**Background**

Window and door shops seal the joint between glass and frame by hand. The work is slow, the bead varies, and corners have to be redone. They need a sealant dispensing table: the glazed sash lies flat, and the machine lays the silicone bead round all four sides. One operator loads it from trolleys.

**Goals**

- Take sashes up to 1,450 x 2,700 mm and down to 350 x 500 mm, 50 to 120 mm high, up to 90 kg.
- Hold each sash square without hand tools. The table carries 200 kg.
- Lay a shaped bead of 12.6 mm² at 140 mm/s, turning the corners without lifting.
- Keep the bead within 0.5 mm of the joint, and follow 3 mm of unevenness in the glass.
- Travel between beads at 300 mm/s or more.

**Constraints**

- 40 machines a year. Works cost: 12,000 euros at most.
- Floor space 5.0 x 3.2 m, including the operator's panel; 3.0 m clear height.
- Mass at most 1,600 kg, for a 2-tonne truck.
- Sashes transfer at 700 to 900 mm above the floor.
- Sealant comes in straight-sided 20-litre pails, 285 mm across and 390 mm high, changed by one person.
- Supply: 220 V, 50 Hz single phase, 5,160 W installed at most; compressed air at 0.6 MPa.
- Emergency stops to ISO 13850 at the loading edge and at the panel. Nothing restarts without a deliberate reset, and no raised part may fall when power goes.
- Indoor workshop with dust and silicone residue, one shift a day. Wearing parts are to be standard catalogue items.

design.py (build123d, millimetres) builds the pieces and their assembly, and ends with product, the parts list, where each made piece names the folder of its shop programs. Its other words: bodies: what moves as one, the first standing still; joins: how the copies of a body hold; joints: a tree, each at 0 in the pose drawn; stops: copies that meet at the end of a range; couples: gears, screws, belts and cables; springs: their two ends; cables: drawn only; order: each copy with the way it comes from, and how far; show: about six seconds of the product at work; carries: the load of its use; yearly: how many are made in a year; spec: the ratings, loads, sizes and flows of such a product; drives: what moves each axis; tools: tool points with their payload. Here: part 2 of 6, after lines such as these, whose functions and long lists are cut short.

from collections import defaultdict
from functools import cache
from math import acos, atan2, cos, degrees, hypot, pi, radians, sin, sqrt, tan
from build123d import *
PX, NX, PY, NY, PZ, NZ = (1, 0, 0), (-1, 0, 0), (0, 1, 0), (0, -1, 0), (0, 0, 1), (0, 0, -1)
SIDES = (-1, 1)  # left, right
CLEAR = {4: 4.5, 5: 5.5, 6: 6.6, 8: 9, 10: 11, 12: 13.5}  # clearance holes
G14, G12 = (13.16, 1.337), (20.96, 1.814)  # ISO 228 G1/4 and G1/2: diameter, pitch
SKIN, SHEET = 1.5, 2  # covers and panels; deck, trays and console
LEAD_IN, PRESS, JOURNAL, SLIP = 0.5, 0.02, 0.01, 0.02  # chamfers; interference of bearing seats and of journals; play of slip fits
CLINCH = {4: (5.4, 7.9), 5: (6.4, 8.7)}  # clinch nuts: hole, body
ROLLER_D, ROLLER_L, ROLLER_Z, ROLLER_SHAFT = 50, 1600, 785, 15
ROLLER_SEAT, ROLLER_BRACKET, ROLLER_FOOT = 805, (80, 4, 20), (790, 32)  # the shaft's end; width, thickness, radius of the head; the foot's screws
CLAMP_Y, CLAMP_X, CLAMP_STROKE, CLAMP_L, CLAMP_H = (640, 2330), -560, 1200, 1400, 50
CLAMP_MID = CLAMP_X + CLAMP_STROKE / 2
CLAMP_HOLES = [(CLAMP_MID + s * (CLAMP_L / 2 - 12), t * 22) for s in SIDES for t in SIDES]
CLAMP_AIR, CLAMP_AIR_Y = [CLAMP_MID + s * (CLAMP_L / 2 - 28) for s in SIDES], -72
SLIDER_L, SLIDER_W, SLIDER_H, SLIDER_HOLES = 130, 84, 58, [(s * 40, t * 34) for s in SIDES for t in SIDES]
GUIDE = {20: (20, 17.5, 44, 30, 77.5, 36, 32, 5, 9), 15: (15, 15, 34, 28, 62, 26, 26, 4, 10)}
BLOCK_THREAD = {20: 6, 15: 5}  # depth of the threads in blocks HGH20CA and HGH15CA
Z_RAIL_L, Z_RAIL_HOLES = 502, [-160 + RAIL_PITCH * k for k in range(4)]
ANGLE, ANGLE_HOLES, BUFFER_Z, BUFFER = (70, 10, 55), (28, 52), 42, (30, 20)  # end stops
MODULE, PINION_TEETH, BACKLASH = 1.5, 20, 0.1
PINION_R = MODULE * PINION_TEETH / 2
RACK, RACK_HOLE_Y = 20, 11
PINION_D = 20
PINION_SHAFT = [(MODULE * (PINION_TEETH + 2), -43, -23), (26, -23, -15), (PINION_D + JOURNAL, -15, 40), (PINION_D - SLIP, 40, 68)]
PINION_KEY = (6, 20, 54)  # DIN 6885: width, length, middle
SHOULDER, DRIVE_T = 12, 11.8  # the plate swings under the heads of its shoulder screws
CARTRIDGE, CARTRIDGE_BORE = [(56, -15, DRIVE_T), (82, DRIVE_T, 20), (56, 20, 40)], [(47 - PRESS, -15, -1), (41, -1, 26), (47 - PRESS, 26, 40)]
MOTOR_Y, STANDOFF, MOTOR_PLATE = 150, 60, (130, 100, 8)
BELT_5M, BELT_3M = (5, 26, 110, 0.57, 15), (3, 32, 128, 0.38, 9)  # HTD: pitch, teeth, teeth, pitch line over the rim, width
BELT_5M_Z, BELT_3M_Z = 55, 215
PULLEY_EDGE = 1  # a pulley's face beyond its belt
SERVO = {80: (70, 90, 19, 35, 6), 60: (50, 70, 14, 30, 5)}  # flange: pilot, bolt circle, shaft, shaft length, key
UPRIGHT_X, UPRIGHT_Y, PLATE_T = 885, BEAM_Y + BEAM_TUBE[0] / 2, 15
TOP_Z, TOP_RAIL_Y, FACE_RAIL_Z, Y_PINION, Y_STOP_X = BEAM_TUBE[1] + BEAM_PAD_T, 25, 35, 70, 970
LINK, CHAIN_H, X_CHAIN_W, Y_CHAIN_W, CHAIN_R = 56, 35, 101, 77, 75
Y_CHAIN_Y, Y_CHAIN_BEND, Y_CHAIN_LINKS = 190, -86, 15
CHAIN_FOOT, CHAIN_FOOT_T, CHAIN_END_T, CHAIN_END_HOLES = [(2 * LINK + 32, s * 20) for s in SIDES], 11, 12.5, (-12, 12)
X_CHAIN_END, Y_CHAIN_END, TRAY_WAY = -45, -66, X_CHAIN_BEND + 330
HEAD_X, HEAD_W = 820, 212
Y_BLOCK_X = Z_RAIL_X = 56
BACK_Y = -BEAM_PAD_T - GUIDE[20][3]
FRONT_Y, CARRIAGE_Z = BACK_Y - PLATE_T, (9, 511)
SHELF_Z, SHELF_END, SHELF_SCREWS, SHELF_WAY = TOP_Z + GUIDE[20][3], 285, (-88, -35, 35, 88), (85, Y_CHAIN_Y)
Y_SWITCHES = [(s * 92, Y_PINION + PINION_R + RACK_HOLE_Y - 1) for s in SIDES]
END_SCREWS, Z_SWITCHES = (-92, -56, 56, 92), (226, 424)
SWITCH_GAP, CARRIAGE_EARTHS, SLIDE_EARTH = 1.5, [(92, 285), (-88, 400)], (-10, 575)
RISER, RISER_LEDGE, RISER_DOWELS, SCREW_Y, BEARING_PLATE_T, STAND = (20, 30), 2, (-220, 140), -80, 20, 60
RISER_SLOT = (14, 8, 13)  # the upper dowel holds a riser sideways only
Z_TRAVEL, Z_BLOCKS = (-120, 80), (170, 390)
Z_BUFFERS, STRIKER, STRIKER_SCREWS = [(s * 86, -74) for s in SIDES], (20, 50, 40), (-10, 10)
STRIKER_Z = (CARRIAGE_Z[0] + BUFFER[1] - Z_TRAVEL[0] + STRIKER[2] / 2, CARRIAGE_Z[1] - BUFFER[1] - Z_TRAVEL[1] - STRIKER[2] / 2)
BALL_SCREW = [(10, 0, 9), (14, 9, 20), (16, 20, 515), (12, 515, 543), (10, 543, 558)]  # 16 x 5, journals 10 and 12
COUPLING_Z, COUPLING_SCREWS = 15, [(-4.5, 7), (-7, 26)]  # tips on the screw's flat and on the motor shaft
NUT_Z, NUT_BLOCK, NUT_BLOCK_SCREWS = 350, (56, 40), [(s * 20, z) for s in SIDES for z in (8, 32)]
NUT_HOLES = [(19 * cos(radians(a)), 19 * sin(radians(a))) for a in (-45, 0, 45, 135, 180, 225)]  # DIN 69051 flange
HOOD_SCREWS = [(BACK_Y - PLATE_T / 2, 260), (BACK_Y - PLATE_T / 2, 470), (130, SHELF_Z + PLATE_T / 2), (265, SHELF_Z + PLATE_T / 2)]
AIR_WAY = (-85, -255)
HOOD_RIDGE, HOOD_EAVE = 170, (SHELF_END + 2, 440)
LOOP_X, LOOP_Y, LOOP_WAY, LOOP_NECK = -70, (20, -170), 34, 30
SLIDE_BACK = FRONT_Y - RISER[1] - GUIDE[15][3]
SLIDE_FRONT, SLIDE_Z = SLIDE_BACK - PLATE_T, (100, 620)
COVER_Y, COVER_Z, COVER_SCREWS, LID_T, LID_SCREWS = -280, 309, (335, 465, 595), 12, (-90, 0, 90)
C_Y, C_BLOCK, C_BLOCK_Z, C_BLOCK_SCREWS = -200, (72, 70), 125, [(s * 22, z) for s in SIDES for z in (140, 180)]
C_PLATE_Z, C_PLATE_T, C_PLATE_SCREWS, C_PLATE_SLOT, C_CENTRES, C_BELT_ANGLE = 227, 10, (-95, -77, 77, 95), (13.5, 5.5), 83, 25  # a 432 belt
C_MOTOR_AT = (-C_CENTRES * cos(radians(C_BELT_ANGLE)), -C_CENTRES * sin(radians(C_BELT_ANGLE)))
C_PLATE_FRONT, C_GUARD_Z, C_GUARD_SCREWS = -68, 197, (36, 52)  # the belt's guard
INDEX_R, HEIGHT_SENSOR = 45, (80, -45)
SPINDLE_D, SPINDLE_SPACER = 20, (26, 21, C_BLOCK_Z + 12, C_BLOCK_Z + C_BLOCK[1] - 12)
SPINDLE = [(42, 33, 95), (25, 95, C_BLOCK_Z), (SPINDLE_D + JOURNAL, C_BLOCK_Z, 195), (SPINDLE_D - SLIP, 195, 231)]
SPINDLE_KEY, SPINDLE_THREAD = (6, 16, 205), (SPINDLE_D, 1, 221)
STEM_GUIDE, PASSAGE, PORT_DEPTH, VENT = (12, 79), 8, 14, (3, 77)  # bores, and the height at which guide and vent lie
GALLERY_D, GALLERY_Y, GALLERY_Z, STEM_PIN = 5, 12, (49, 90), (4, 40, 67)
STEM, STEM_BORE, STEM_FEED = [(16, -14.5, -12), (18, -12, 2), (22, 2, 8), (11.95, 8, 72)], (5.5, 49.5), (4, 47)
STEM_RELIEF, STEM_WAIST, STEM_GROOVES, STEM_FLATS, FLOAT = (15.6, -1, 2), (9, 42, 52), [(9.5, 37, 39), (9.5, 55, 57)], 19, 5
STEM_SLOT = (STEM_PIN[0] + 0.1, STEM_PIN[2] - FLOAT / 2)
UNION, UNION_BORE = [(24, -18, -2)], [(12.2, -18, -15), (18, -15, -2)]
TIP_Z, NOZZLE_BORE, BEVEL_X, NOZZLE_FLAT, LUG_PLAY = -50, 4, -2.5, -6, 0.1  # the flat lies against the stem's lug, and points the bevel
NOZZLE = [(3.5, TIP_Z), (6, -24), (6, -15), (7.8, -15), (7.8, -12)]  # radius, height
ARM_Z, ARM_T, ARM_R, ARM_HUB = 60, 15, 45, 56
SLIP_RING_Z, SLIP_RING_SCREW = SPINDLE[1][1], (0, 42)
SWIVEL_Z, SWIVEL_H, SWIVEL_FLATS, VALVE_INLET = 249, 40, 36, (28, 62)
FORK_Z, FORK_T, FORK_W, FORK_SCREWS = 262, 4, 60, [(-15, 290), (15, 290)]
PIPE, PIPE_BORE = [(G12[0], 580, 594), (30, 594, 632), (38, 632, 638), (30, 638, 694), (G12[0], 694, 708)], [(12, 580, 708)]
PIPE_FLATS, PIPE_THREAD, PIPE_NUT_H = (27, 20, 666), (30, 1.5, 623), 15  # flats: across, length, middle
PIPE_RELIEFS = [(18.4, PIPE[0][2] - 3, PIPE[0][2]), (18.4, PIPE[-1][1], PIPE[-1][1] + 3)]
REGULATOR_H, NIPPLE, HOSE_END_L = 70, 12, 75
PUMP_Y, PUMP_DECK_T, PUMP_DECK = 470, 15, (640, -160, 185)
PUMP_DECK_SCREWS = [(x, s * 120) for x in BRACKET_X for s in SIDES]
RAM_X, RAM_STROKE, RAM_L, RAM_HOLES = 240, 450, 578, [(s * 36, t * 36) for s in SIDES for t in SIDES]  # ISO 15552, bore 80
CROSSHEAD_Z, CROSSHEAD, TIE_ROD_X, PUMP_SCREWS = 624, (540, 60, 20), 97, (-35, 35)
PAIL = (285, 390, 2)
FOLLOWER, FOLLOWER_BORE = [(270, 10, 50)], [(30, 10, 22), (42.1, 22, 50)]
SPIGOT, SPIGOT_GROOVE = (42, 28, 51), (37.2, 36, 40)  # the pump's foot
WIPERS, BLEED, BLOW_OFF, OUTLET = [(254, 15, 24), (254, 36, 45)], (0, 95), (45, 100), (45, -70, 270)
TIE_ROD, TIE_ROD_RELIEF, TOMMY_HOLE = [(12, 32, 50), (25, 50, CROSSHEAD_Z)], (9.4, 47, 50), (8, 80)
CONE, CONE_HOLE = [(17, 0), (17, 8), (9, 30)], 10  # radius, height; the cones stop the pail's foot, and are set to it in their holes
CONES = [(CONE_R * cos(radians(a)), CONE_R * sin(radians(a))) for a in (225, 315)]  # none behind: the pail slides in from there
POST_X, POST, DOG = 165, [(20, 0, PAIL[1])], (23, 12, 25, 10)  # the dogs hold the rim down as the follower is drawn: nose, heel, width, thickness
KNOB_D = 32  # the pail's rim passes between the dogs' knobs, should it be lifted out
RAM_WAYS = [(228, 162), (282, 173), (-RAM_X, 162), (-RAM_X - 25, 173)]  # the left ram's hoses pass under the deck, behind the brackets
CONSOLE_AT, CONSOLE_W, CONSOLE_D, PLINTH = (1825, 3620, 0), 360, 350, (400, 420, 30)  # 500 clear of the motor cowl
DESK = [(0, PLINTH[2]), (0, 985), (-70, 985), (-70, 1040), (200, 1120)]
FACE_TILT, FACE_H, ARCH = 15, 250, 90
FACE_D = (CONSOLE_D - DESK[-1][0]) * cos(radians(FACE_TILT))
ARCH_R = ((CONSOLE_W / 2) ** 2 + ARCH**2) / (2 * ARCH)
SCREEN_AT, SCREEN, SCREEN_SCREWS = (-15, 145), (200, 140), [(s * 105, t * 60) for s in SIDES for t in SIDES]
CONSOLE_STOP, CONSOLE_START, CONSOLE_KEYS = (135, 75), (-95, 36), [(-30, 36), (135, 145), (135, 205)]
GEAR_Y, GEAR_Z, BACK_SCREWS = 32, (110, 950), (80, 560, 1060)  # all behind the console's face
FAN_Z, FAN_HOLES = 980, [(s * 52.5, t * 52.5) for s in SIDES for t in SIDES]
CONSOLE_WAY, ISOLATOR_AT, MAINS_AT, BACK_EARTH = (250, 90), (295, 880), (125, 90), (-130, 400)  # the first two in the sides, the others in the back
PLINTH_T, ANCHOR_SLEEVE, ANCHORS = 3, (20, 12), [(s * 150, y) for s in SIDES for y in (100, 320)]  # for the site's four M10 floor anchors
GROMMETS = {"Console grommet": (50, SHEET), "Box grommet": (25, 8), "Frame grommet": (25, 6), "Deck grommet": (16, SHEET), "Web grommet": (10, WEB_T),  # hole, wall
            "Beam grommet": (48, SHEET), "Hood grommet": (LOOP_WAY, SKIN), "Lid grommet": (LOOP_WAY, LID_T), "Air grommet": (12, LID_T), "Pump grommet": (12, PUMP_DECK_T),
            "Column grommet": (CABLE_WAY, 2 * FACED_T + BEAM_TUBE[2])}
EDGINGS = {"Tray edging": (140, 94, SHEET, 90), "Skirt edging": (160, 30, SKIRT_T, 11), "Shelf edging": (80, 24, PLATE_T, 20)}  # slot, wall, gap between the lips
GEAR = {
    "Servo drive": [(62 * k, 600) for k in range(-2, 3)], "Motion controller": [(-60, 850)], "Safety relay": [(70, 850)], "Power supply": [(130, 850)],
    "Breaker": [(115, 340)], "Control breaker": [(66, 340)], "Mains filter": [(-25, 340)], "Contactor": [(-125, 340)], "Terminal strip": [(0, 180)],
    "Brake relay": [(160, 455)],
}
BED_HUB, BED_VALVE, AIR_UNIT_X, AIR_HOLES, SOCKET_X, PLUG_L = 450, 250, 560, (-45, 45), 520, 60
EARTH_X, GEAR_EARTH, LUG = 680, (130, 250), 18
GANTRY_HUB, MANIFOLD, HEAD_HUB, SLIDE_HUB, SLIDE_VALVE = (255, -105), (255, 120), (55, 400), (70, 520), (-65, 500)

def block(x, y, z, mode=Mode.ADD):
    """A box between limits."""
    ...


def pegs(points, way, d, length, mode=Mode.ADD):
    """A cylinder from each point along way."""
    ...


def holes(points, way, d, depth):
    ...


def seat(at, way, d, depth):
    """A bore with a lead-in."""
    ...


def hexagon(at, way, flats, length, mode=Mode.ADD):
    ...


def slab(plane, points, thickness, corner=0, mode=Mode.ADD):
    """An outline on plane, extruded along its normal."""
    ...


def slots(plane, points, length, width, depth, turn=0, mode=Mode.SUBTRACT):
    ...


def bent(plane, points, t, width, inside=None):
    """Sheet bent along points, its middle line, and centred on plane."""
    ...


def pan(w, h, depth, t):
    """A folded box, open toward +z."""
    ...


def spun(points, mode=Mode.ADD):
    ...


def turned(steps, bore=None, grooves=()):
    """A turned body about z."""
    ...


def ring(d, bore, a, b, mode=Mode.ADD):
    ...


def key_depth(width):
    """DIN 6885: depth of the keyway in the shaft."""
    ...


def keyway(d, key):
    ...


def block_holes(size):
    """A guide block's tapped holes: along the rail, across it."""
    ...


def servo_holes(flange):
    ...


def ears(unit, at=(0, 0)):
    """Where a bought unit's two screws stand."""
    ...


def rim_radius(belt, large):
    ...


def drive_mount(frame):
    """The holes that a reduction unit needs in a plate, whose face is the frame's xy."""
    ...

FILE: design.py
def make_pinion_shaft():
    with BuildPart() as p:
        turned(PINION_SHAFT)
        base, root, tip = PINION_R * cos(radians(20)), PINION_R - 1.25 * MODULE, PINION_R + 1.05 * MODULE
        involute = lambda r: tan(acos(base / r)) - acos(base / r)
        half = lambda r: (pi * MODULE / 2 + BACKLASH) / (2 * PINION_R) - involute(PINION_R) + involute(max(r, base))
        flank = lambda r, s: (r * cos(half(r)), s * r * sin(half(r)))
        with BuildSketch(mode=Mode.PRIVATE) as gap:
            with BuildLine():
                for s in SIDES:
                    Line(flank(root, s), flank(base, s))
                    ThreePointArc(flank(base, s), flank(PINION_R, s), flank(tip, s))
                ThreePointArc(flank(root, -1), (root, 0), flank(root, 1))
                Line(flank(tip, -1), (tip + 1, 0))
                Line(flank(tip, 1), (tip + 1, 0))
            make_face()
        with BuildSketch(Plane.XY.offset(PINION_SHAFT[0][1])):
            with PolarLocations(0, PINION_TEETH, 180 / PINION_TEETH):
                add(gap.sketch)
        extrude(amount=PINION_SHAFT[0][2] - PINION_SHAFT[0][1], mode=Mode.SUBTRACT)
        keyway(PINION_D, PINION_KEY)
        holes([(0, 0, PINION_SHAFT[-1][2])], NZ, 6, 18)
    return p.part


# Carriage


def make_carriage_plate():
    with BuildPart() as p:
        (low, high), e = CARRIAGE_Z, HEAD_W / 2
        block((-e, e), (FRONT_Y, BACK_Y), CARRIAGE_Z)
        through = lambda points, d: holes([(x, FRONT_Y, z) for x, z in points], PY, d, PLATE_T)
        through([(s * Y_BLOCK_X + u, FACE_RAIL_Z + v) for s in SIDES for u, v in block_holes(20)], CLEAR[5])
        through([(x, SHELF_Z + PLATE_T / 2) for x in SHELF_SCREWS], CLEAR[6])
        through([(s * Z_RAIL_X, (low + high) / 2 + z) for s in SIDES for z in Z_RAIL_HOLES] + ears("Signal hub", HEAD_HUB), 4)
        through([(s * Z_RAIL_X, (low + high) / 2 + z) for s in SIDES for z in RISER_DOWELS], 8)
        through([(0, z) for z in Z_SWITCHES], 12)  # M12 x 1
        through(CARRIAGE_EARTHS, 5)
        for z, way in ((low, PZ), (high, NZ)):
            holes([(x, BACK_Y - PLATE_T / 2, z) for x in END_SCREWS], way, 6, 20)
        for s in SIDES:
            holes([(s * e, y, z) for y, z in HOOD_SCREWS[:2]], (-s, 0, 0), 4, 12)
    return p.part


def make_carriage_shelf():
    with BuildPart() as p:
        e, top = HEAD_W / 2, SHELF_Z + PLATE_T
        block((-e, e), (BACK_Y, SHELF_END), (SHELF_Z, top))
        through = lambda points, d: holes([(x, y, top) for x, y in points], NZ, d, PLATE_T)
        drive_mount(Pos(0, Y_PINION, top))
        through([(s * Y_BLOCK_X + u, TOP_RAIL_Y + v) for s in SIDES for u, v in block_holes(20)], CLEAR[5])
        through(Y_SWITCHES, 12)  # M12 x 1
        slots(Plane.XY.offset(SHELF_Z), [SHELF_WAY], *EDGINGS["Shelf edging"][:3], 90)  # cables come up here
        through([(Y_CHAIN_END + x, Y_CHAIN_Y) for x in CHAIN_END_HOLES], 5)
        holes([(x, BACK_Y, SHELF_Z + PLATE_T / 2) for x in SHELF_SCREWS], PY, 6, 20)
        for s in SIDES:
            holes([(s * e, y, z) for y, z in HOOD_SCREWS[2:]], (-s, 0, 0), 4, 12)
    return p.part


def make_carriage_hood():
    with BuildPart() as p:
        e, top = SKIN / 2, CARRIAGE_Z[1] - SKIN / 2
        bent(Plane.YZ, [(BACK_Y + 1, top), (HOOD_RIDGE, top), HOOD_EAVE, (HOOD_EAVE[0], SHELF_Z)], SKIN, HEAD_W)
        holes([(LOOP_X, LOOP_Y[0], top - e)], PZ, LOOP_WAY, SKIN)
        block((LOOP_X - LOOP_NECK / 2, LOOP_X + LOOP_NECK / 2), (BACK_Y, LOOP_Y[0]), (top - e, top + e), Mode.SUBTRACT)  # the hood slides off past the cables
        slots(Plane.XZ.offset(-HOOD_EAVE[0] - e), [(0, 300 + 16 * k) for k in range(7)], 120, 5, SKIN)  # vents
    return p.part


def make_hood_cheek():
    with BuildPart() as p:
        top, back, notch = CARRIAGE_Z[1], HOOD_EAVE[0] + SKIN / 2, SHELF_Z + 30  # the notch lets the buffers meet the shelf
        slab(Plane.YZ, [(FRONT_Y, notch), (100, notch), (115, SHELF_Z), (back, SHELF_Z), (back, HOOD_EAVE[1] + 0.5), (HOOD_RIDGE, top), (FRONT_Y, top)], SKIN)
        holes([(0, y, z) for y, z in HOOD_SCREWS], PX, CLEAR[4], SKIN)
    return p.part


def make_rail_riser():
    with BuildPart() as p:
        (w, h), length = RISER, (-Z_RAIL_L / 2, Z_RAIL_L / 2)
        block(length, (-w / 2, w / 2), (0, h))
        block(length, (-w / 2, -GUIDE[15][0] / 2), (h, h + RISER_LEDGE))
        holes([(x, 0, 0) for x in Z_RAIL_HOLES], PZ, CLEAR[4], h)
        holes([(RISER_DOWELS[0], 0, 0)], PZ, 8, h)
        slots(Plane.XY, [(RISER_DOWELS[1], 0)], *RISER_SLOT)
    return p.part


def end_plate(front, t):
    """A plate across an end of the carriage plate, round the ball screw at the origin."""
    e, back = HEAD_W / 2, BACK_Y - SCREW_Y
    slab(Plane.XY, [(-e, back), (-e, 5), (-80, front), (80, front), (e, 5), (e, back)], t, 3)
    holes([(x, back - PLATE_T / 2, 0) for x in END_SCREWS], PZ, CLEAR[6], t)
    holes([(x, y - SCREW_Y, 0) for x, y in Z_BUFFERS], PZ, 6, t)


def make_lower_bearing_plate():
    with BuildPart() as p:
        end_plate(-24, PLATE_T)
        holes([(0, 0, 0)], PZ, 20, PLATE_T)
        seat((0, 0, PLATE_T), NZ, 26 + SLIP, 8.5)  # 6000, floating
    return p.part


def make_upper_bearing_plate():
    with BuildPart() as p:
        end_plate(-31, BEARING_PLATE_T)
        holes([(0, 0, 0)], PZ, 23, BEARING_PLATE_T)
        seat((0, 0, BEARING_PLATE_T), NZ, 28, 16)  # two 7001
        holes([(x, y, 0) for x, y in servo_holes(60)], PZ, 5, BEARING_PLATE_T)
    return p.part


def make_motor_stand():
    with BuildPart() as p:
        with BuildSketch():
            RectangleRounded(STAND, STAND, 3)
        extrude(amount=STAND)
        holes([(0, 0, 0)], PZ, 24, STAND)  # its floor holds the outer rings down
        holes([(0, 0, STAND)], NZ, 36, STAND - 12)
        seat((0, 0, STAND), NZ, SERVO[60][0] + 0.05, 4)
        holes([(x, y, 0) for x, y in servo_holes(60)], PZ, CLEAR[5], STAND)
        holes([(-STAND / 2, 0, 31.5)], PX, 25, STAND)  # reaches the coupling's screws
    return p.part


# Slide and dispensing head


def make_nut_block():
    with BuildPart() as p:
        w, h = NUT_BLOCK
        block((-w / 2, w / 2), (SLIDE_BACK - SCREW_Y, 19), (0, h))
        seat((0, 0, 0), PZ, 28.05, h)
        holes([(x, y, 0) for x, y in NUT_HOLES], PZ, 5, 14)
        holes([(x, SLIDE_BACK - SCREW_Y, z) for x, z in NUT_BLOCK_SCREWS], PY, 5, 13)
    return p.part


def make_slide_plate():
    with BuildPart() as p:
        e, y = HEAD_W / 2, SLIDE_BACK - PLATE_T / 2
        block((-e, e), (SLIDE_FRONT, SLIDE_BACK), SLIDE_Z)
        through = lambda points, d: holes([(x, SLIDE_FRONT, z) for x, z in points], PY, d, PLATE_T)
        through([(s * Z_RAIL_X + u, z + v) for s in SIDES for z in Z_BLOCKS for u, v in block_holes(15)], CLEAR[4])
        through([(x, NUT_Z + z) for x, z in NUT_BLOCK_SCREWS], CLEAR[5])
        slots(Plane.XZ.offset(-SLIDE_BACK), [(x, C_PLATE_Z + C_PLATE_T / 2) for x in C_PLATE_SCREWS], *C_PLATE_SLOT, PLATE_T)  # to tension the belt
        through([*FORK_SCREWS, SLIDE_EARTH], 5)
        through(C_BLOCK_SCREWS + [(x, z + u) for x, _ in Z_BUFFERS for z in STRIKER_Z for u in STRIKER_SCREWS], CLEAR[6])
        through(ears("Signal hub", SLIDE_HUB) + ears("Pilot valves", SLIDE_VALVE), 4)
        holes([(x, y, SLIDE_Z[1]) for x in LID_SCREWS], NZ, 6, 20)
        for s in SIDES:
            holes([(s * e, y, z) for z in COVER_SCREWS], (-s, 0, 0), 4, 12)
    return p.part


def make_striker():
    """Origin: the middle of the face that lies on the slide's back."""
    with BuildPart() as p:
        Box(*STRIKER, align=(Align.CENTER, Align.MIN, Align.CENTER))
        holes([(0, 0, z) for z in STRIKER_SCREWS], PY, 6, 20)
    return p.part


def make_head_lid():
    with BuildPart() as p:
        e = HEAD_W / 2 + SKIN
        slab(Plane.XY, [(-e, COVER_Y), (e, COVER_Y), (e, SLIDE_BACK), (-e, SLIDE_BACK)], LID_T, 3)
        holes([(x, SLIDE_BACK - PLATE_T / 2, 0) for x in LID_SCREWS], PZ, CLEAR[6], LID_T)
        holes([(0, C_Y, 0)], PZ, PIPE[1][0] + 0.5, LID_T)
        holes([(LOOP_X, LOOP_Y[1], 0)], PZ, LOOP_WAY, LID_T)
        holes([(*AIR_WAY, 0)], PZ, *GROMMETS["Air grommet"])  # the inlet valve's air line
    return p.part


def make_head_cover():
    with BuildPart() as p:
        x, y = HEAD_W / 2 + SKIN / 2, COVER_Y + SKIN / 2
        bent(Plane.XY.offset((COVER_Z + SLIDE_Z[1]) / 2), [(-x, SLIDE_BACK), (-x, y), (x, y), (x, SLIDE_BACK)], SKIN, SLIDE_Z[1] - COVER_Z)
        holes([(-HEAD_W, SLIDE_BACK - PLATE_T / 2, z) for z in COVER_SCREWS], PX, CLEAR[4], 2 * HEAD_W)
    return p.part


def make_spindle_block():
    with BuildPart() as p:
        (w, h), back = C_BLOCK, SLIDE_FRONT - C_Y
        with BuildSketch() as outline:
            Polygon((-w / 2, -w / 2), (w / 2, -w / 2), (w / 2, back), (-w / 2, back), align=None)
            fillet(outline.vertices().group_by(Axis.Y)[0], 15)
        extrude(amount=h)
        holes([(0, 0, 0)], PZ, 36, h)
        seat((0, 0, 0), PZ, 42 - PRESS, 12)  # 6004
        seat((0, 0, h), NZ, 42 - PRESS, 12)
        holes([(x, back, z - C_BLOCK_Z) for x, z in C_BLOCK_SCREWS], NY, 6, 20)
        holes([(*SLIP_RING_SCREW, 0)], PZ, 4, 10)
    return p.part


def make_swivel_motor_plate():
    with BuildPart() as p:
        e, back = HEAD_W / 2, SLIDE_FRONT - C_Y
        with BuildSketch() as outline:
            Polygon((-e, C_PLATE_FRONT), (e, C_PLATE_FRONT), (e, back), (-e, back), align=None)
            fillet(outline.vertices().group_by(Axis.Y)[0], 5)
        extrude(amount=C_PLATE_T)
        holes([(0, 0, 0)], PZ, 56, C_PLATE_T)  # passes the swivel
        seat((*C_MOTOR_AT, C_PLATE_T), NZ, SERVO[60][0] + 0.05, C_PLATE_T)
        holes([(C_MOTOR_AT[0] + x, C_MOTOR_AT[1] + y, 0) for x, y in servo_holes(60)], PZ, 5, C_PLATE_T)
        holes([(0, -INDEX_R, 0), (*HEIGHT_SENSOR, 0)], PZ, 12, C_PLATE_T)  # M12 x 1
        holes([(x, back, C_PLATE_T / 2) for x in C_PLATE_SCREWS], NY, 5, 14)
        for s in SIDES:
            holes([(s * e, y, C_PLATE_T / 2) for y in C_GUARD_SCREWS], (-s, 0, 0), 4, 10)
    return p.part


def make_belt_guard():
    with BuildPart() as p:
        e, h, back = SKIN / 2, C_PLATE_Z + C_PLATE_T - C_GUARD_Z, SLIDE_FRONT - C_Y - 5
        x, y, front = HEAD_W / 2 + e, C_PLATE_FRONT - 2 - e, C_PLATE_FRONT - 2 + SKIN
        bent(Plane.XZ.offset(-(front + back) / 2), [(-x, h), (-x, e), (x, e), (x, h)], SKIN, back - front)
        bent(Plane.YZ, [(back, e), (y, e), (y, h)], SKIN, HEAD_W - 2 * SKIN)
        slots(Plane.XY, [(0, back)], 2 * back + 42, 42, SKIN, 90)  # slides on past the pulley's hub
        holes([(*HEIGHT_SENSOR, 0)], PZ, 10, SKIN)  # the height sensor's window
        holes([(-HEAD_W, v, h - C_PLATE_T / 2) for v in C_GUARD_SCREWS], PX, CLEAR[4], 2 * HEAD_W)
    return p.part


def make_torque_fork():
    """It keeps the swivel's body from turning, and leaves it free to follow the spindle."""
    with BuildPart() as p:
        e, back, gap = FORK_T / 2, SLIDE_FRONT - C_Y, SWIVEL_FLATS / 2 + 0.5
        bent(Plane.YZ, [(-14, e), (back - e, e), (back - e, 38)], FORK_T, FORK_W)
        slab(Plane.XY, [(-gap, -30), (gap, -30), (gap, 24), (-gap, 24)], FORK_T, 4, Mode.SUBTRACT)
        holes([(x, back, z - FORK_Z) for x, z in FORK_SCREWS], NY, CLEAR[5], FORK_T)
    return p.part


def make_spindle():
    with BuildPart() as p:
        turned(SPINDLE)
        r, low, high = SPINDLE[0][0] / 2, SPINDLE[0][1], SPINDLE[-1][2]
        seat((0, 0, low), PZ, STEM_GUIDE[0], STEM_GUIDE[1] - low)
        seat((0, 0, high), NZ, G14[0], PORT_DEPTH)
        holes([(0, 0, high)], NZ, PASSAGE, high - low)  # plugged over the stem
        holes([(0, GALLERY_Y, low)], PZ, GALLERY_D, GALLERY_Z[1] + 1 - low)
        holes([(0, r, z) for z in GALLERY_Z], NY, GALLERY_D, r)
        holes([(0, -r, VENT[1])], PY, VENT[0], r)
        holes([(-r, 0, STEM_PIN[2])], PX, STEM_PIN[0], 2 * r)
        keyway(SPINDLE_D, SPINDLE_KEY)
    return p.part


def make_spindle_spacer():
    with BuildPart() as p:
        ring(*SPINDLE_SPACER)
    return p.part


def make_nozzle_stem():
    with BuildPart() as p:
        turned(STEM, grooves=[STEM_RELIEF, STEM_WAIST, *STEM_GROOVES])
        (_, low, face), (d, *collar), (width, middle) = STEM[0], STEM[2], STEM_SLOT
        holes([(0, 0, low)], PZ, STEM_BORE[0], STEM_BORE[1] - low)
        holes([(-d / 2, 0, STEM_FEED[1])], PX, STEM_FEED[0], d)
        slots(Plane.YZ.offset(-d / 2), [(0, middle)], FLOAT + width, width, d, 90)
        block((NOZZLE_FLAT - LUG_PLAY, d), (-d, d), (low, face), Mode.SUBTRACT)  # leaves the lug
        for s in SIDES:
            block((s * STEM_FLATS / 2, s * d), (-d, d), collar, Mode.SUBTRACT)  # a spanner holds it here against the union nut
    return p.part


def make_nozzle_spring():
    with BuildPart() as p:
        ring(15.8, 13, 0, SPINDLE[0][1] - STEM[2][2])
    return p.part


def make_union_nut():
    with BuildPart() as p:
        turned(UNION, UNION_BORE)
        for s in SIDES:
            block((s * 11, s * 13), (-12, 12), UNION[0][1:], Mode.SUBTRACT)  # flats, 22 across
    return p.part


def make_nozzle():
    with BuildPart() as p:
        spun(NOZZLE + [(NOZZLE_BORE / 2, NOZZLE[-1][1]), (NOZZLE_BORE / 2, TIP_Z)])
        slab(Plane.XZ.offset(-8), [(BEVEL_X, TIP_Z), (BEVEL_X + 10, TIP_Z), (BEVEL_X + 10, TIP_Z + 10)], 16, mode=Mode.SUBTRACT)  # the bevel that shapes the bead
        block((-10, NOZZLE_FLAT), (-10, 10), (NOZZLE[-2][1], NOZZLE[-1][1]), Mode.SUBTRACT)
    return p.part


def make_sensor_arm():
    with BuildPart() as p:
        with BuildSketch():
            Circle(ARM_HUB / 2)
            with Locations((ARM_R, 0)):
                Circle(12)
            make_hull()
        extrude(amount=ARM_T)
        holes([(0, 0, 0)], PZ, SPINDLE[0][0], ARM_T)
        holes([(ARM_R, 0, 0)], PZ, 12, ARM_T)  # M12 x 1
        holes([(0, 0, ARM_T / 2)], NX, 5, ARM_HUB / 2)
    return p.part


def make_feed_pipe():
    with BuildPart() as p:
        turned(PIPE, PIPE_BORE, PIPE_RELIEFS)
        across, length, z = PIPE_FLATS
        for s in SIDES:
            block((s * across / 2, s * across), (-across, across), (z - length / 2, z + length / 2), Mode.SUBTRACT)
    return p.part


# Pump stand


def make_pump_deck():
    with BuildPart() as p:
        w, front, back = PUMP_DECK
        slab(Plane.XY.offset(-PUMP_DECK_T), [(-w / 2, front), (w / 2, front), (w / 2, back), (-w / 2, back)], PUMP_DECK_T, 15)
        through = lambda points, d: holes([(x, y, 0) for x, y in points], NZ, d, PUMP_DECK_T)
        through(PUMP_DECK_SCREWS + CONES, 8)
        through([(s * RAM_X + u, v) for s in SIDES for u, v in RAM_HOLES] + [(s * POST_X, 0) for s in SIDES], CLEAR[10])
        through([(GANTRY_HUB[0] + v, GANTRY_HUB[1] + u) for u, v in ears("Signal hub")], 4)
        through([(MANIFOLD[0] + u, MANIFOLD[1]) for u in AIR_HOLES], 5)
        through(RAM_WAYS, GROMMETS["Pump grommet"][0])
    return p.part


def make_crosshead():
    with BuildPart() as p:
        Box(*CROSSHEAD, align=(Align.CENTER, Align.CENTER, Align.MIN))
        for x, d in ((RAM_X, 21), (TIE_ROD_X, CLEAR[12]), (PUMP_SCREWS[1], CLEAR[10])):
            holes([(s * x, 0, 0) for s in SIDES], PZ, d, CROSSHEAD[2])
    return p.part


def make_tie_rod():
    with BuildPart() as p:
        turned(TIE_ROD, grooves=[TIE_ROD_RELIEF])
        holes([(0, 0, CROSSHEAD_Z)], NZ, 12, 28)
        holes([(-TIE_ROD[1][0] / 2, 0, TOMMY_HOLE[1])], PX, TOMMY_HOLE[0], TIE_ROD[1][0])  # for a tommy bar
    return p.part


def make_follower_plate():
    with BuildPart() as p:
        turned(FOLLOWER, FOLLOWER_BORE, WIPERS)
        low, high = FOLLOWER[0][1:]
        holes([(s * TIE_ROD_X, 0, high) for s in SIDES], NZ, 12, 26)
        holes([(*BLEED, low), (*BLOW_OFF, low)], PZ, 10, high - low)
    return p.part


def make_pail_guide():
    with BuildPart() as p:
        spun(CONE + [(CONE_HOLE / 2, CONE[-1][1]), (CONE_HOLE / 2, 0)])
    return p.part


def make_pail_post():
    with BuildPart() as p:
        turned(POST)
        holes([(0, 0, 0)], PZ, 10, 26)
        holes([(0, 0, PAIL[1])], NZ, 8, 24)
    return p.part


def make_pail_dog():
    with BuildPart() as p:
        nose, heel, w, t = DOG
        slab(Plane.XY, [(-nose, -w / 2), (heel, -w / 2), (heel, w / 2), (-nose, w / 2)], t, 4)
        holes([(0, 0, 0)], PZ, CLEAR[8], t)
    return p.part


# Console


def on_face(up, back):
    """Depth and height of a point on the console's tilted head."""
    a = radians(FACE_TILT)
    return DESK[-1][0] + up * sin(a) + back * cos(a), DESK[-1][1] + up * cos(a) - back * sin(a)


def arched(low, drop=0):
    """The outline of the console's head, from low up."""
    with BuildSketch() as outline:
        with Locations((0, FACE_H + ARCH - ARCH_R)):
            Circle(ARCH_R - drop)
        with Locations((0, low)):
            Rectangle(CONSOLE_W - 2 * drop, FACE_H - low - 20, align=(Align.CENTER, Align.MIN))
            Rectangle(CONSOLE_W - 2 * drop, FACE_H + ARCH - low, align=(Align.CENTER, Align.MIN), mode=Mode.INTERSECT)
    return outline.sketch


def make_console_plinth():
    with BuildPart() as p:
        pan(*PLINTH, PLINTH_T)
        holes([(x, CONSOLE_D / 2 - y, 0) for x, y in ANCHORS], PZ, ANCHOR_SLEEVE[1], PLINTH_T)
    return p.part


def make_anchor_sleeve():
    with BuildPart() as p:
        ring(*ANCHOR_SLEEVE, 0, PLINTH[2] - PLINTH_T)
    return p.part


def console_side():
    slab(Plane.YZ, [*DESK, on_face(FACE_H, 0), on_face(FACE_H, FACE_D), (CONSOLE_D - SHEET, DESK[-1][1]), (CONSOLE_D - SHEET, PLINTH[2])], SHEET)
    holes([(0, CONSOLE_D - 12, z) for z in BACK_SCREWS], PX, CLINCH[4][0], SHEET)


def make_console_left_side():
    with BuildPart() as p:
        console_side()
        holes([(0, *CONSOLE_WAY)], PX, *GROMMETS["Console grommet"])
    return p.part


def make_console_right_side():
    with BuildPart() as p:
        console_side()
        holes([(0, *ISOLATOR_AT)], PX, 22.3, SHEET)
    return p.part


def make_console_front():
    with BuildPart() as p:
        e = SHEET / 2
        bent(Plane.YZ, [(y + u, z + v) for (y, z), (u, v) in zip(DESK, [(e, 0), (e, e), (e, e), (e, -e), (0, -e)])], SHEET, CONSOLE_W - 2 * SHEET)
    return p.part


def make_console_face():
    with BuildPart() as p:
        extrude(arched(0.5, SHEET), -SHEET)
        (x, y), (w, h) = SCREEN_AT, SCREEN
        block((x - w / 2, x + w / 2), (y - h / 2, y + h / 2), (0, -SHEET), Mode.SUBTRACT)
        holes([(x + u, y + v, 0) for u, v in SCREEN_SCREWS], NZ, CLEAR[4], SHEET)
        holes([(u, v, 0) for u, v in (CONSOLE_STOP, CONSOLE_START, *CONSOLE_KEYS)], NZ, 22.3, SHEET)
    return p.part


def make_console_roof():
    with BuildPart() as p:
        centre = FACE_H + ARCH - ARCH_R
        half = 90 - degrees(atan2(FACE_H + 1.3 - centre, CONSOLE_W / 2))
        with BuildSketch():
            with BuildLine():
                CenterArc((0, centre), ARCH_R - SHEET / 2, 90 - half, 2 * half)
            trace(line_width=SHEET)
        extrude(amount=-FACE_D)
    return p.part


def make_console_back():
    with BuildPart() as p:
        e, knee, low = SHEET / 2, DESK[-1][1], PLINTH[2] + 2
        y, x, a = CONSOLE_D + e, CONSOLE_W / 2 + e, radians(FACE_TILT)
        rise, top = (CONSOLE_D - DESK[-1][0]) * sin(a), FACE_H + ARCH
        bent(Plane.YZ, [(y, low), (y, knee), (y + top * sin(a), knee + top * cos(a))], SHEET, CONSOLE_W - 2 * SHEET)
        bent(Plane.XY.offset((low + knee - 10) / 2), [(-x, y - 24), (-x, y), (x, y), (x, y - 24)], SHEET, knee - 10 - low)
        with BuildSketch(Plane((0, y, knee), PX, (0, -cos(a), sin(a)))):
            with Locations((0, FACE_H - 20 - rise)):
                Rectangle(2 * CONSOLE_W, top, align=(Align.CENTER, Align.MIN))
            with Locations((0, top - ARCH_R - rise)):
                Circle(ARCH_R - SHEET, mode=Mode.SUBTRACT)
        extrude(amount=SHEET, both=True, mode=Mode.SUBTRACT)
        holes([(-CONSOLE_W, CONSOLE_D - 12, z) for z in BACK_SCREWS], PX, CLEAR[4], 2 * CONSOLE_W)
        holes([(u, y - e, FAN_Z + v) for u, v in FAN_HOLES], PY, CLEAR[4], SHEET)
        holes([(BACK_EARTH[0], y - e, BACK_EARTH[1])], PY, 5, SHEET)
        holes([(MAINS_AT[0], y - e, MAINS_AT[1])], PY, 22.3, SHEET)
        slots(Plane.XZ.offset(-y - e), [(0, FAN_Z + 10 * k) for k in range(-4, 5)], 90, 6, SHEET)
        slots(Plane.XZ.offset(-y - e), [(0, 150 + 12 * k) for k in range(8)], 200, 6, SHEET)
    return p.part


def make_gear_plate():
    with BuildPart() as p:
        x, y = CONSOLE_W / 2 - 1.5 * SHEET, GEAR_Y - SHEET / 2
        bent(Plane.XY.offset(sum(GEAR_Z) / 2), [(-x, y + 24), (-x, y), (x, y), (x, y + 24)], SHEET, GEAR_Z[1] - GEAR_Z[0])
        holes([(u, GEAR_Y, v) for unit, spots in GEAR.items() for at in spots for u, v in ears(unit, at)], NY, CLINCH[4][0], SHEET)
        holes([(GEAR_EARTH[0], GEAR_Y, GEAR_EARTH[1])], NY, CLEAR[5], SHEET)
    return p.part


# Bought parts, to their catalogue sizes

CAP_HEAD = {4: (7, 3), 5: (8.5, 4), 6: (10, 5), 8: (13, 6), 10: (16, 8), 12: (18, 10)}  # ISO 4762: head, key
BUTTON_HEAD = {4: (7.6, 2.2, 2.5), 5: (9.5, 2.75, 3), 6: (10.5, 3.3, 4)}  # ISO 7380: head, height, key
WASHER = {4: (9, 4.3, 0.8), 5: (10, 5.3, 1), 6: (12, 6.4, 1.6), 8: (16, 8.4, 1.6), 10: (20, 10.5, 2), 12: (24, 13, 2.5)}  # ISO 7089
BEARINGS = {6000: (10, 26, 8), 7001: (12, 28, 8), 6004: (20, 42, 12), 6204: (20, 47, 14)}


def shank(d, length):
    return [(0, -length), (d / 2 - 0.5, -length), (d / 2, 0.5 - length), (d / 2, 0)]


@cache
def make_screw(d, length):
    with BuildPart() as p:
        r = CAP_HEAD[d][0] / 2
        spun(shank(d, length) + [(r, 0), (r, 0.9 * d), (0.9 * r, d), (0, d)])
        hexagon((0, 0, d), NZ, CAP_HEAD[d][1], 0.55 * d, Mode.SUBTRACT)
    return p.part


@cache
def make_button_screw(d, length):
    with BuildPart() as p:
        head, h, key = BUTTON_HEAD[d]
        spun(shank(d, length) + [(head / 2, 0), (head / 2, 0.15 * h), (0.45 * head, 0.4 * h), (0.22 * head, h), (0, h)])
        hexagon((0, 0, h), NZ, key, 0.6 * h, Mode.SUBTRACT)
    return p.part


def make_countersunk_screw(d, length, head, key):
    with BuildPart() as p:
        spun(shank(d, length)[:-1] + [(d / 2, (d - head) / 2), (head / 2, 0), (0, 0)])
        hexagon((0, 0, 0), NZ, key, 0.45 * d, Mode.SUBTRACT)
    return p.part


@cache
def make_set_screw(d, length):
    with BuildPart() as p:
        spun(shank(d, length) + [(0, 0)])
        hexagon((0, 0, 0), NZ, d / 2, 2, Mode.SUBTRACT)
    return p.part


def make_bolt(d, length, flats, head):
    with BuildPart() as p:
        spun(shank(d, length) + [(0, 0)])
        hexagon((0, 0, 0), PZ, flats, head)
    return p.part


def make_shoulder_screw():
    with BuildPart() as p:
        turned([(8, -SHOULDER - 13, -SHOULDER), (9.95, -SHOULDER, 0), (16, 0, 7)])
        hexagon((0, 0, 7), NZ, 5, 4, Mode.SUBTRACT)
    return p.part

def make_standoff():
    with BuildPart() as p:
        spun(shank(6, 10) + [(0, 0)])
        hexagon((0, 0, 0), PZ, 10, STANDOFF)
        holes([(0, 0, STANDOFF)], NZ, 6, 14)
    return p.part


def make_star_knob():
    with BuildPart() as p:
        r = KNOB_D / 2
        spun(shank(8, 25) + [(9, 0), (9, 13), (r, 15), (r, 23), (r - 3, 25), (0, 25)])
        with PolarLocations(r + 3, 6):
            Cylinder(6, 50, mode=Mode.SUBTRACT)
    return p.part


def make_nut(d, flats, h):
    with BuildPart() as p:
        hexagon((0, 0, 0), PZ, flats, h)
        holes([(0, 0, 0)], PZ, d, h)
    return p.part


def make_nyloc_nut():
    with BuildPart() as p:
        hexagon((0, 0, 0), PZ, 7, 3.2)
        spun([(0, 3.2), (3.3, 3.2), (2.8, 5), (0, 5)])
        holes([(0, 0, 0)], PZ, 4, 5)
    return p.part


def make_clinch_nut(d):
    with BuildPart() as p:
        ring(CLINCH[d][0], d, -0.9, 0)
        ring(CLINCH[d][1], d, 0, 2)
    return p.part


def make_earth_stud():
    with BuildPart() as p:
        spun([(0, 0), (2.5, 0), (2.5, 11.4), (1.9, 12), (0, 12)])
    return p.part


def make_ring(d, bore, h):
    with BuildPart() as p:
        ring(d, bore, 0, h)
    return p.part


def make_locknut(d, outside, nose, h):
    with BuildPart() as p:
        turned([(nose, 0, 1.5), (outside, 1.5, h)], [(d, 0, h)])
        with PolarLocations(outside / 2, 4):
            Box(3, 3, 2 * h, mode=Mode.SUBTRACT)
    return p.part


def make_dowel(d, length):
    with BuildPart() as p:
        c = d / 10
        spun([(0, 0), (d / 2 - c, 0), (d / 2, c), (d / 2, length - c), (d / 2 - c, length), (0, length)])
    return p.part


def make_expander_plug(d, length):
    with BuildPart() as p:
        turned([(d, -length, 0)])
    return p.part


def make_key(key):
    with BuildPart() as p:
        slots(Plane.YZ, [(0, 0)], key[1], key[0], key[0], 90, Mode.ADD)
    return p.part


def make_o_ring(bore, cord):
    with BuildPart() as p:
        Torus((bore + cord) / 2, cord / 2)
    return p.part


def make_wiper():
    """A lip ring, 292 across when free, as it lies in the pail."""
    with BuildPart() as p:
        (d, low, high), r, lip = WIPERS[0], FOLLOWER[0][0] / 2, PAIL[0] / 2 - PAIL[2] + 0.3
        h = (high - low) / 2 - 0.1
        spun([(d / 2, -h), (r, -h), (r + 1, -h + 2), (lip, -h - 1), (lip, -h + 2), (r + 1, h - 1), (r, h), (d / 2, h)])
    return p.part


def make_roller():
    """Steel tube in a hard, slippery sleeve, with a sealed bearing in each end."""
    with BuildPart() as p:
        e = ROLLER_L / 2
        turned([(ROLLER_D, -e, e)], [(ROLLER_SHAFT + 0.1, -e, 20 - e), (40, 20 - e, e - 20), (ROLLER_SHAFT + 0.1, e - 20, e)])
    return p.part


def make_roller_shaft():
    with BuildPart() as p:
        e, end = ROLLER_L / 2 + 0.2, ROLLER_SEAT
        turned([(20, -end, -e), (ROLLER_SHAFT, -e, e), (20, e, end)])
        for s in SIDES:
            holes([(0, 0, s * end)], (0, 0, -s), 8, 16)
    return p.part


def make_bearing(number, outer):
    bore, outside, width = BEARINGS[number]
    race = bore + 0.32 * (outside - bore)
    return make_ring(outside, race + 0.6, width) if outer else make_ring(race, bore, width)


def make_buffer():
    with BuildPart() as p:
        turned([(6, -10, 0), (BUFFER[0], 0, BUFFER[1])])
    return p.part


def rail_section(size, play=0):
    w, h = GUIDE[size][0] / 2 + play, GUIDE[size][1] + play
    half = [(w, 0), (w, 0.35 * h), (w - 2.5, 0.5 * h), (w - 2.5, 0.62 * h), (w, 0.77 * h), (w, h)]
    return half + [(-y, z) for y, z in half[::-1]]


def make_rail(size, length, screws):
    with BuildPart() as p:
        h, d, floor = GUIDE[size][1], *GUIDE[size][7:]
        slab(Plane.YZ.offset(-length / 2), rail_section(size), length)
        holes([(x, 0, 0) for x in screws], PZ, CLEAR[d], h)
        holes([(x, 0, floor) for x in screws], PZ, CAP_HEAD[d][0] + 1, h)
    return p.part


def make_guide_block(size):
    with BuildPart() as p:
        _, _, w, h, length, _, _, d, _ = GUIDE[size]
        block((10 - length / 2, length / 2 - 10), (-w / 2, w / 2), (4.5, h))
        block((-length / 2, length / 2), (0.5 - w / 2, w / 2 - 0.5), (4.5, h - 1))  # end caps and wipers
        if size == 20:
            pegs([(length / 2, 0, h - 6)], PX, 6, 7)  # grease nipple
        slab(Plane.YZ.offset(-length), rail_section(size, 0.05), 2 * length, mode=Mode.SUBTRACT)
        holes([(x, y, h) for x, y in block_holes(size)], NZ, d, BLOCK_THREAD[size])
    return p.part


def make_rack(length, screws):
    with BuildPart() as p:
        pitch, slope, back = pi * MODULE, tan(radians(20)), RACK - MODULE
        root, tip, count = pitch / 4 - 1.25 * MODULE * slope, pitch / 4 + MODULE * slope, int(length / 2 / pitch - 0.5)
        gap = [(-tip, -MODULE), (-root, 1.25 * MODULE), (root, 1.25 * MODULE), (tip, -MODULE)]
        teeth = [(k * pitch + x, y) for k in range(-count, count + 1) for x, y in gap]
        outline = Wire.make_polygon([(-length / 2, back), (-length / 2, -MODULE), *teeth, (length / 2, -MODULE), (length / 2, back)])
        extrude(Face(outline), RACK, dir=PZ, clean=False)
        with Locations(*[(x, RACK_HOLE_Y, RACK) for x in screws]):
            CounterBoreHole(CLEAR[5] / 2, 4.75, 6, RACK)
    return p.part


def make_servo(flange, length):
    """The stator: flange, case, encoder cap and plug. The shaft points to -z."""
    with BuildPart() as p:
        pilot, _, shaft, _, _ = SERVO[flange]
        with BuildSketch():
            RectangleRounded(flange, flange, 4)
        extrude(amount=length - 25)
        with BuildSketch(Plane.XY.offset(8)):
            with Locations(*[(s * flange / 2, t * flange / 2) for s in SIDES for t in SIDES]):
                RectangleRounded(flange - 2 * servo_holes(flange)[-1][0] + 12, flange - 2 * servo_holes(flange)[-1][0] + 12, 5)
        extrude(amount=length, mode=Mode.SUBTRACT)
        pegs([(0, 0, length - 25)], PZ, flange - 8, 25)
        pegs([(0, 0, 0)], NZ, pilot, 3)
        block((-11, 11), (flange / 2 - 5, flange / 2 + 14), (length - 50, length - 28))
        holes([(x, y, 0) for x, y in servo_holes(flange)], PZ, CLEAR[5], 8)
        holes([(0, 0, -3)], PZ, shaft + 0.1, length - 10)
        holes([(0, 0, 15)], PZ, flange / 2 + 1, length - 50)
    return p.part


def make_servo_rotor(flange, length):
    with BuildPart() as p:
        _, _, shaft, out, key = SERVO[flange]
        turned([(shaft, -out, 15.1), (flange / 2, 15.1, length - 35.1), (shaft, length - 35.1, length - 15)])
        slots(Plane.YZ.offset(shaft / 2 - key_depth(key)), [(0, 13 - out)], 20, key, key, 90, Mode.ADD)
    return p.part


def pulley(belt, large, bore, key, hub, ends, flanges):
    """An HTD pulley about its belt's middle plane, with hub, keyway, and a flange on each of the sides given."""
    r, half = rim_radius(belt, large), belt[4] / 2 + PULLEY_EDGE
    with BuildSketch(Plane.XY.offset(-half)) as teeth:
        Circle(r)
        with PolarLocations(r - 0.1 * belt[0], belt[2 if large else 1]):
            Circle(0.3 * belt[0], mode=Mode.SUBTRACT)
    extrude(teeth.sketch, 2 * half)
    for s in flanges:
        pegs([(0, 0, s * half)], (0, 0, s), 2 * r + 5, 1.5)
    pegs([(0, 0, ends[0])], PZ, hub, ends[1] - ends[0])
    holes([(0, 0, ends[0])], PZ, bore, ends[1] - ends[0])
    block((0, bore / 2 - key_depth(key) + key + 0.2), (-key / 2, key / 2), ends, Mode.SUBTRACT)


def make_pinion_pulley():
    """It has no flange: the belt slides on from its face."""
    with BuildPart() as p:
        low = CARTRIDGE[-1][2] - BELT_5M_Z
        pulley(BELT_5M, True, PINION_D, PINION_KEY[0], 42, (low, PINION_SHAFT[-1][2] + 0.5 - BELT_5M_Z), ())
        ring(43, 28, low, low + 2, Mode.SUBTRACT)  # it bears on the inner ring only
        for a, b in ((-10, -3), (3, 10)):
            ring(156, 50, a, b, Mode.SUBTRACT)
    return p.part


def make_motor_pulley():
    with BuildPart() as p:
        pulley(BELT_5M, False, SERVO[80][2], SERVO[80][4], 35, (-10, 20), SIDES)
        holes([(0, 0, 15)], NX, 5, 20)
    return p.part


def make_spindle_pulley():
    """Its one flange is below, the motor pulley's above: the belt drops on, and runs between them."""
    with BuildPart() as p:
        low = C_BLOCK_Z + C_BLOCK[1] - BELT_3M_Z
        pulley(BELT_3M, True, SPINDLE_D, SPINDLE_KEY[0], 36, (low, 8), [-1])
        ring(37, 26.8, low, low + 2, Mode.SUBTRACT)
        holes([(0, -INDEX_R, -8)], PZ, 14, 16)  # the index
    return p.part


def make_swivel_motor_pulley():
    with BuildPart() as p:
        pulley(BELT_3M, False, SERVO[60][2], SERVO[60][4], 26, (-5.5, 17), [1])
        holes([(0, 0, 12)], NX, 5, 20)
    return p.part


def make_belt(belt, centres):
    """The belt's back, lying on both rims; its teeth are left off."""
    with BuildPart() as p:
        big, small = rim_radius(belt, True), rim_radius(belt, False)
        up = (big - small) / centres
        for over, mode in ((2 * belt[3], Mode.ADD), (0, Mode.SUBTRACT)):
            touch = lambda r, y, s: (s * (r + over) * sqrt(1 - up * up), y + (r + over) * up)
            with BuildSketch():
                with BuildLine():
                    ThreePointArc(touch(big, 0, -1), (0, -big - over), touch(big, 0, 1))
                    ThreePointArc(touch(small, centres, -1), (0, centres + small + over), touch(small, centres, 1))
                    for s in SIDES:
                        Line(touch(big, 0, s), touch(small, centres, s))
                make_face()
            extrude(amount=belt[4] / 2, both=True, mode=mode)
    return p.part


def make_ball_screw():
    with BuildPart() as p:
        turned(BALL_SCREW)
        block((COUPLING_SCREWS[0][0], -8), (-8, 8), (BALL_SCREW[-1][1] + 3, BALL_SCREW[-1][2]), Mode.SUBTRACT)
    return p.part


def make_ball_nut():
    with BuildPart() as p:
        turned([(48, -10, 0), (28, 0, 32)], [(16.1, -10, 32)])
        for s in SIDES:
            block((-24, 24), (s * 20, s * 25), (-10, 0), Mode.SUBTRACT)
        holes([(x, y, 0) for x, y in NUT_HOLES], NZ, CLEAR[5], 10)
    return p.part


def make_coupling():
    with BuildPart() as p:
        turned([(30, 0, 12), (29, 12, 22), (30, 22, 35)], [(BALL_SCREW[-1][0], 0, 14), (SERVO[60][2], 14, 35)])
        block((0, 9.2), (-2.5, 2.5), (14, 35), Mode.SUBTRACT)
        holes([(0, 0, z) for _, z in COUPLING_SCREWS], NX, 5, 15)
    return p.part


def make_chain(width, links, rise):
    """An energy chain as it lies with its axis parked. Origin: on the tray, under the middle of the bend."""
    with BuildPart() as p:
        e, w, r, bend = CHAIN_H / 2, width / 2, CHAIN_R, round(pi * CHAIN_R / LINK)
        pins = [(2 * LINK, e), (LINK, e)] + [(-r * sin(k * pi / bend), e + r - r * cos(k * pi / bend)) for k in range(bend + 1)]
        pins += [(k * LINK, e + 2 * r + rise * sin(pi / 2 * min(k / (links - 4), 1)) ** 2) for k in range(1, links + 1)]
        spans = [((a[0] + b[0]) / 2, (a[1] + b[1]) / 2, hypot(b[0] - a[0], b[1] - a[1]), degrees(atan2(b[1] - a[1], b[0] - a[0]))) for a, b in zip(pins, pins[1:])]
        for layer in (0, 1):  # outer and inner cheeks in turn
            with BuildSketch(mode=Mode.PRIVATE) as cheeks:
                for x, z, length, turn in spans[layer::2]:
                    with Locations((x, z)):
                        SlotCenterToCenter(length, CHAIN_H - layer, rotation=turn)
            for s in SIDES:
                extrude(Plane.XZ.offset(s * (w - 1.75 - 2.5 * layer)) * cheeks.sketch, 1.75, both=True)
        with BuildSketch(Plane.XZ):
            with Locations(*[Pos(x, z) * Rot(0, 0, turn) * Pos(0, s * (e - 3)) for x, z, _, turn in spans for s in SIDES]):
                Rectangle(18, 4)
        extrude(amount=w - 3, both=True)
        block((2 * LINK, 2 * LINK + 44), (1 - w, w - 1), (0, CHAIN_FOOT_T))  # fixed end
        holes([(x, y, 0) for x, y in CHAIN_FOOT], PZ, 5, CHAIN_FOOT_T)
    return p.part


def make_chain_end(width):
    """The cables are tied to a comb at each end of a chain; the combs are left off"""
    with BuildPart() as p:
        w = width / 2
        block((-20, 20), (-w - 3.5, w + 3.5), (0, -CHAIN_END_T - 28))
        block((-20, 20), (-w - 0.5, w + 0.5), (-CHAIN_END_T + 0.3, -CHAIN_END_T - 28), Mode.SUBTRACT)
        holes([(x, 0, 0) for x in CHAIN_END_HOLES], NZ, CLEAR[5], CHAIN_END_T)
        holes([(x, 0, -6) for x in CHAIN_END_HOLES], NZ, 9.5, CHAIN_END_T)
    return p.part


def clamp_section(play=0):
    half = [(22 + play, 0), (22 + play, 24 - play), (27 + play, 29 - play), (27 + play, CLAMP_H + play)]
    return half + [(-y, z) for y, z in half[::-1]]


def make_clamp_cylinder():
    with BuildPart() as p:
        e = CLAMP_L / 2
        slab(Plane.YZ.offset(-e), clamp_section(), CLAMP_L)
        for s in SIDES:
            block((s * e, s * (CLAMP_STROKE + SLIDER_L) / 2), (-30, 30), (0, CLAMP_H))
        holes([(x - CLAMP_MID, y, 0) for x, y in CLAMP_HOLES], PZ, CLEAR[6], CLAMP_H)
        pegs([(x - CLAMP_MID, -30, 30) for x in CLAMP_AIR], NY, 12, 10)
    return p.part


def make_clamp_slider():
    with BuildPart() as p:
        block((-SLIDER_L / 2, SLIDER_L / 2), (-SLIDER_W / 2, SLIDER_W / 2), (14, SLIDER_H))
        slab(Plane.YZ.offset(-SLIDER_L), clamp_section(0.1), 2 * SLIDER_L, mode=Mode.SUBTRACT)
        holes([(x, y, SLIDER_H) for x, y in SLIDER_HOLES], NZ, 6, 12)
    return p.part


def make_ram_cylinder():
    with BuildPart() as p:
        for z in (0, RAM_L - 40):
            slab(Plane.XY.offset(z), [(-47, -47), (47, -47), (47, 47), (-47, 47)], 40, 10)
        pegs([(0, 0, 40)], PZ, 86, RAM_L - 80)
        pegs([(0, 0, RAM_L)], PZ, 45, 20)
        pegs([(0, 47, RAM_L - 20)], PY, 14, 10)
        pegs([(0, 47, 20)], PY, 20, 25)  # pilot-operated check valve
        block((-5, 5), (-49, -42), (60, 90))  # pail-empty switch
        holes([(0, 0, 48)], PZ, 80, RAM_STROKE + 32)
        holes([(0, 0, 48)], PZ, 25.05, RAM_L)
        holes([(x, y, 0) for x, y in RAM_HOLES], PZ, 10, 18)
    return p.part


def make_ram_rod():
    with BuildPart() as p:
        turned([(79.9, 48, 80), (25, 80, CROSSHEAD_Z), (20, CROSSHEAD_Z, CROSSHEAD_Z + 40)])
    return p.part


def make_pump():
    with BuildPart() as p:
        x, y, z = OUTLET
        _, foot, top = SPIGOT
        turned([SPIGOT, (48, top, z - 50), (70, z - 50, z), (22, z, z + 50), (118, z + 50, z + 70), (110, z + 70, CROSSHEAD_Z - 20),
            (118, CROSSHEAD_Z - 20, CROSSHEAD_Z)], grooves=[SPIGOT_GROOVE])
        pegs([(28 * cos(radians(a)), 28 * sin(radians(a)), z) for a in (60, 180, 300)], PZ, 10, 50)
        pegs([(0, 0, z - 30)], (x, y, 0), 28, hypot(x, y))
        pegs([(x, y, z - 46)], PZ, 30, 46)
        pegs([(x, y, z)], PZ, G12[0], 14)
        pegs([(0, 50, CROSSHEAD_Z - 50)], PY, 16, 20)  # air inlet
        across = Vector(-y, x).normalized()
        pegs([Vector(x, y, z - 23) - across * 30], across, 18, 76)  # relief and bleed valve
        pegs([Vector(x, y, z - 23) - across * 30], -across, 50, 20)  # gauge
        holes([(0, 0, foot)], PZ, 30, z - top)
        holes([(0, 0, z - 30)], (x, y, 0), 12, hypot(x, y))
        holes([(x, y, z - 38)], PZ, 13, 60)
        holes([(u, 0, CROSSHEAD_Z) for u in PUMP_SCREWS], NZ, 10, 18)
    return p.part


def make_pail():
    with BuildPart() as p:
        d, h, wall = PAIL
        ring(d, d - 2 * wall, 0, h)
        pegs([(0, 0, 0)], PZ, d - wall, wall)
        for z in (h - 70, h - 40, h - 5):
            ring(d + 10, d - wall, z, z + 5)
    return p.part


def make_hose_end():
    """Its 60 degree cone is drawn flat, and its live swivel, which turns with the hose, in one with the nut"""
    with BuildPart() as p:
        hexagon((0, 0, 0), PZ, 27, 20)
        turned([(18, 20, 23), (30, 23, 43), (26, 43, HOSE_END_L)])
        holes([(0, 0, 0)], PZ, G12[0], NIPPLE)
        holes([(0, 0, 0)], PZ, 11, HOSE_END_L)
    return p.part
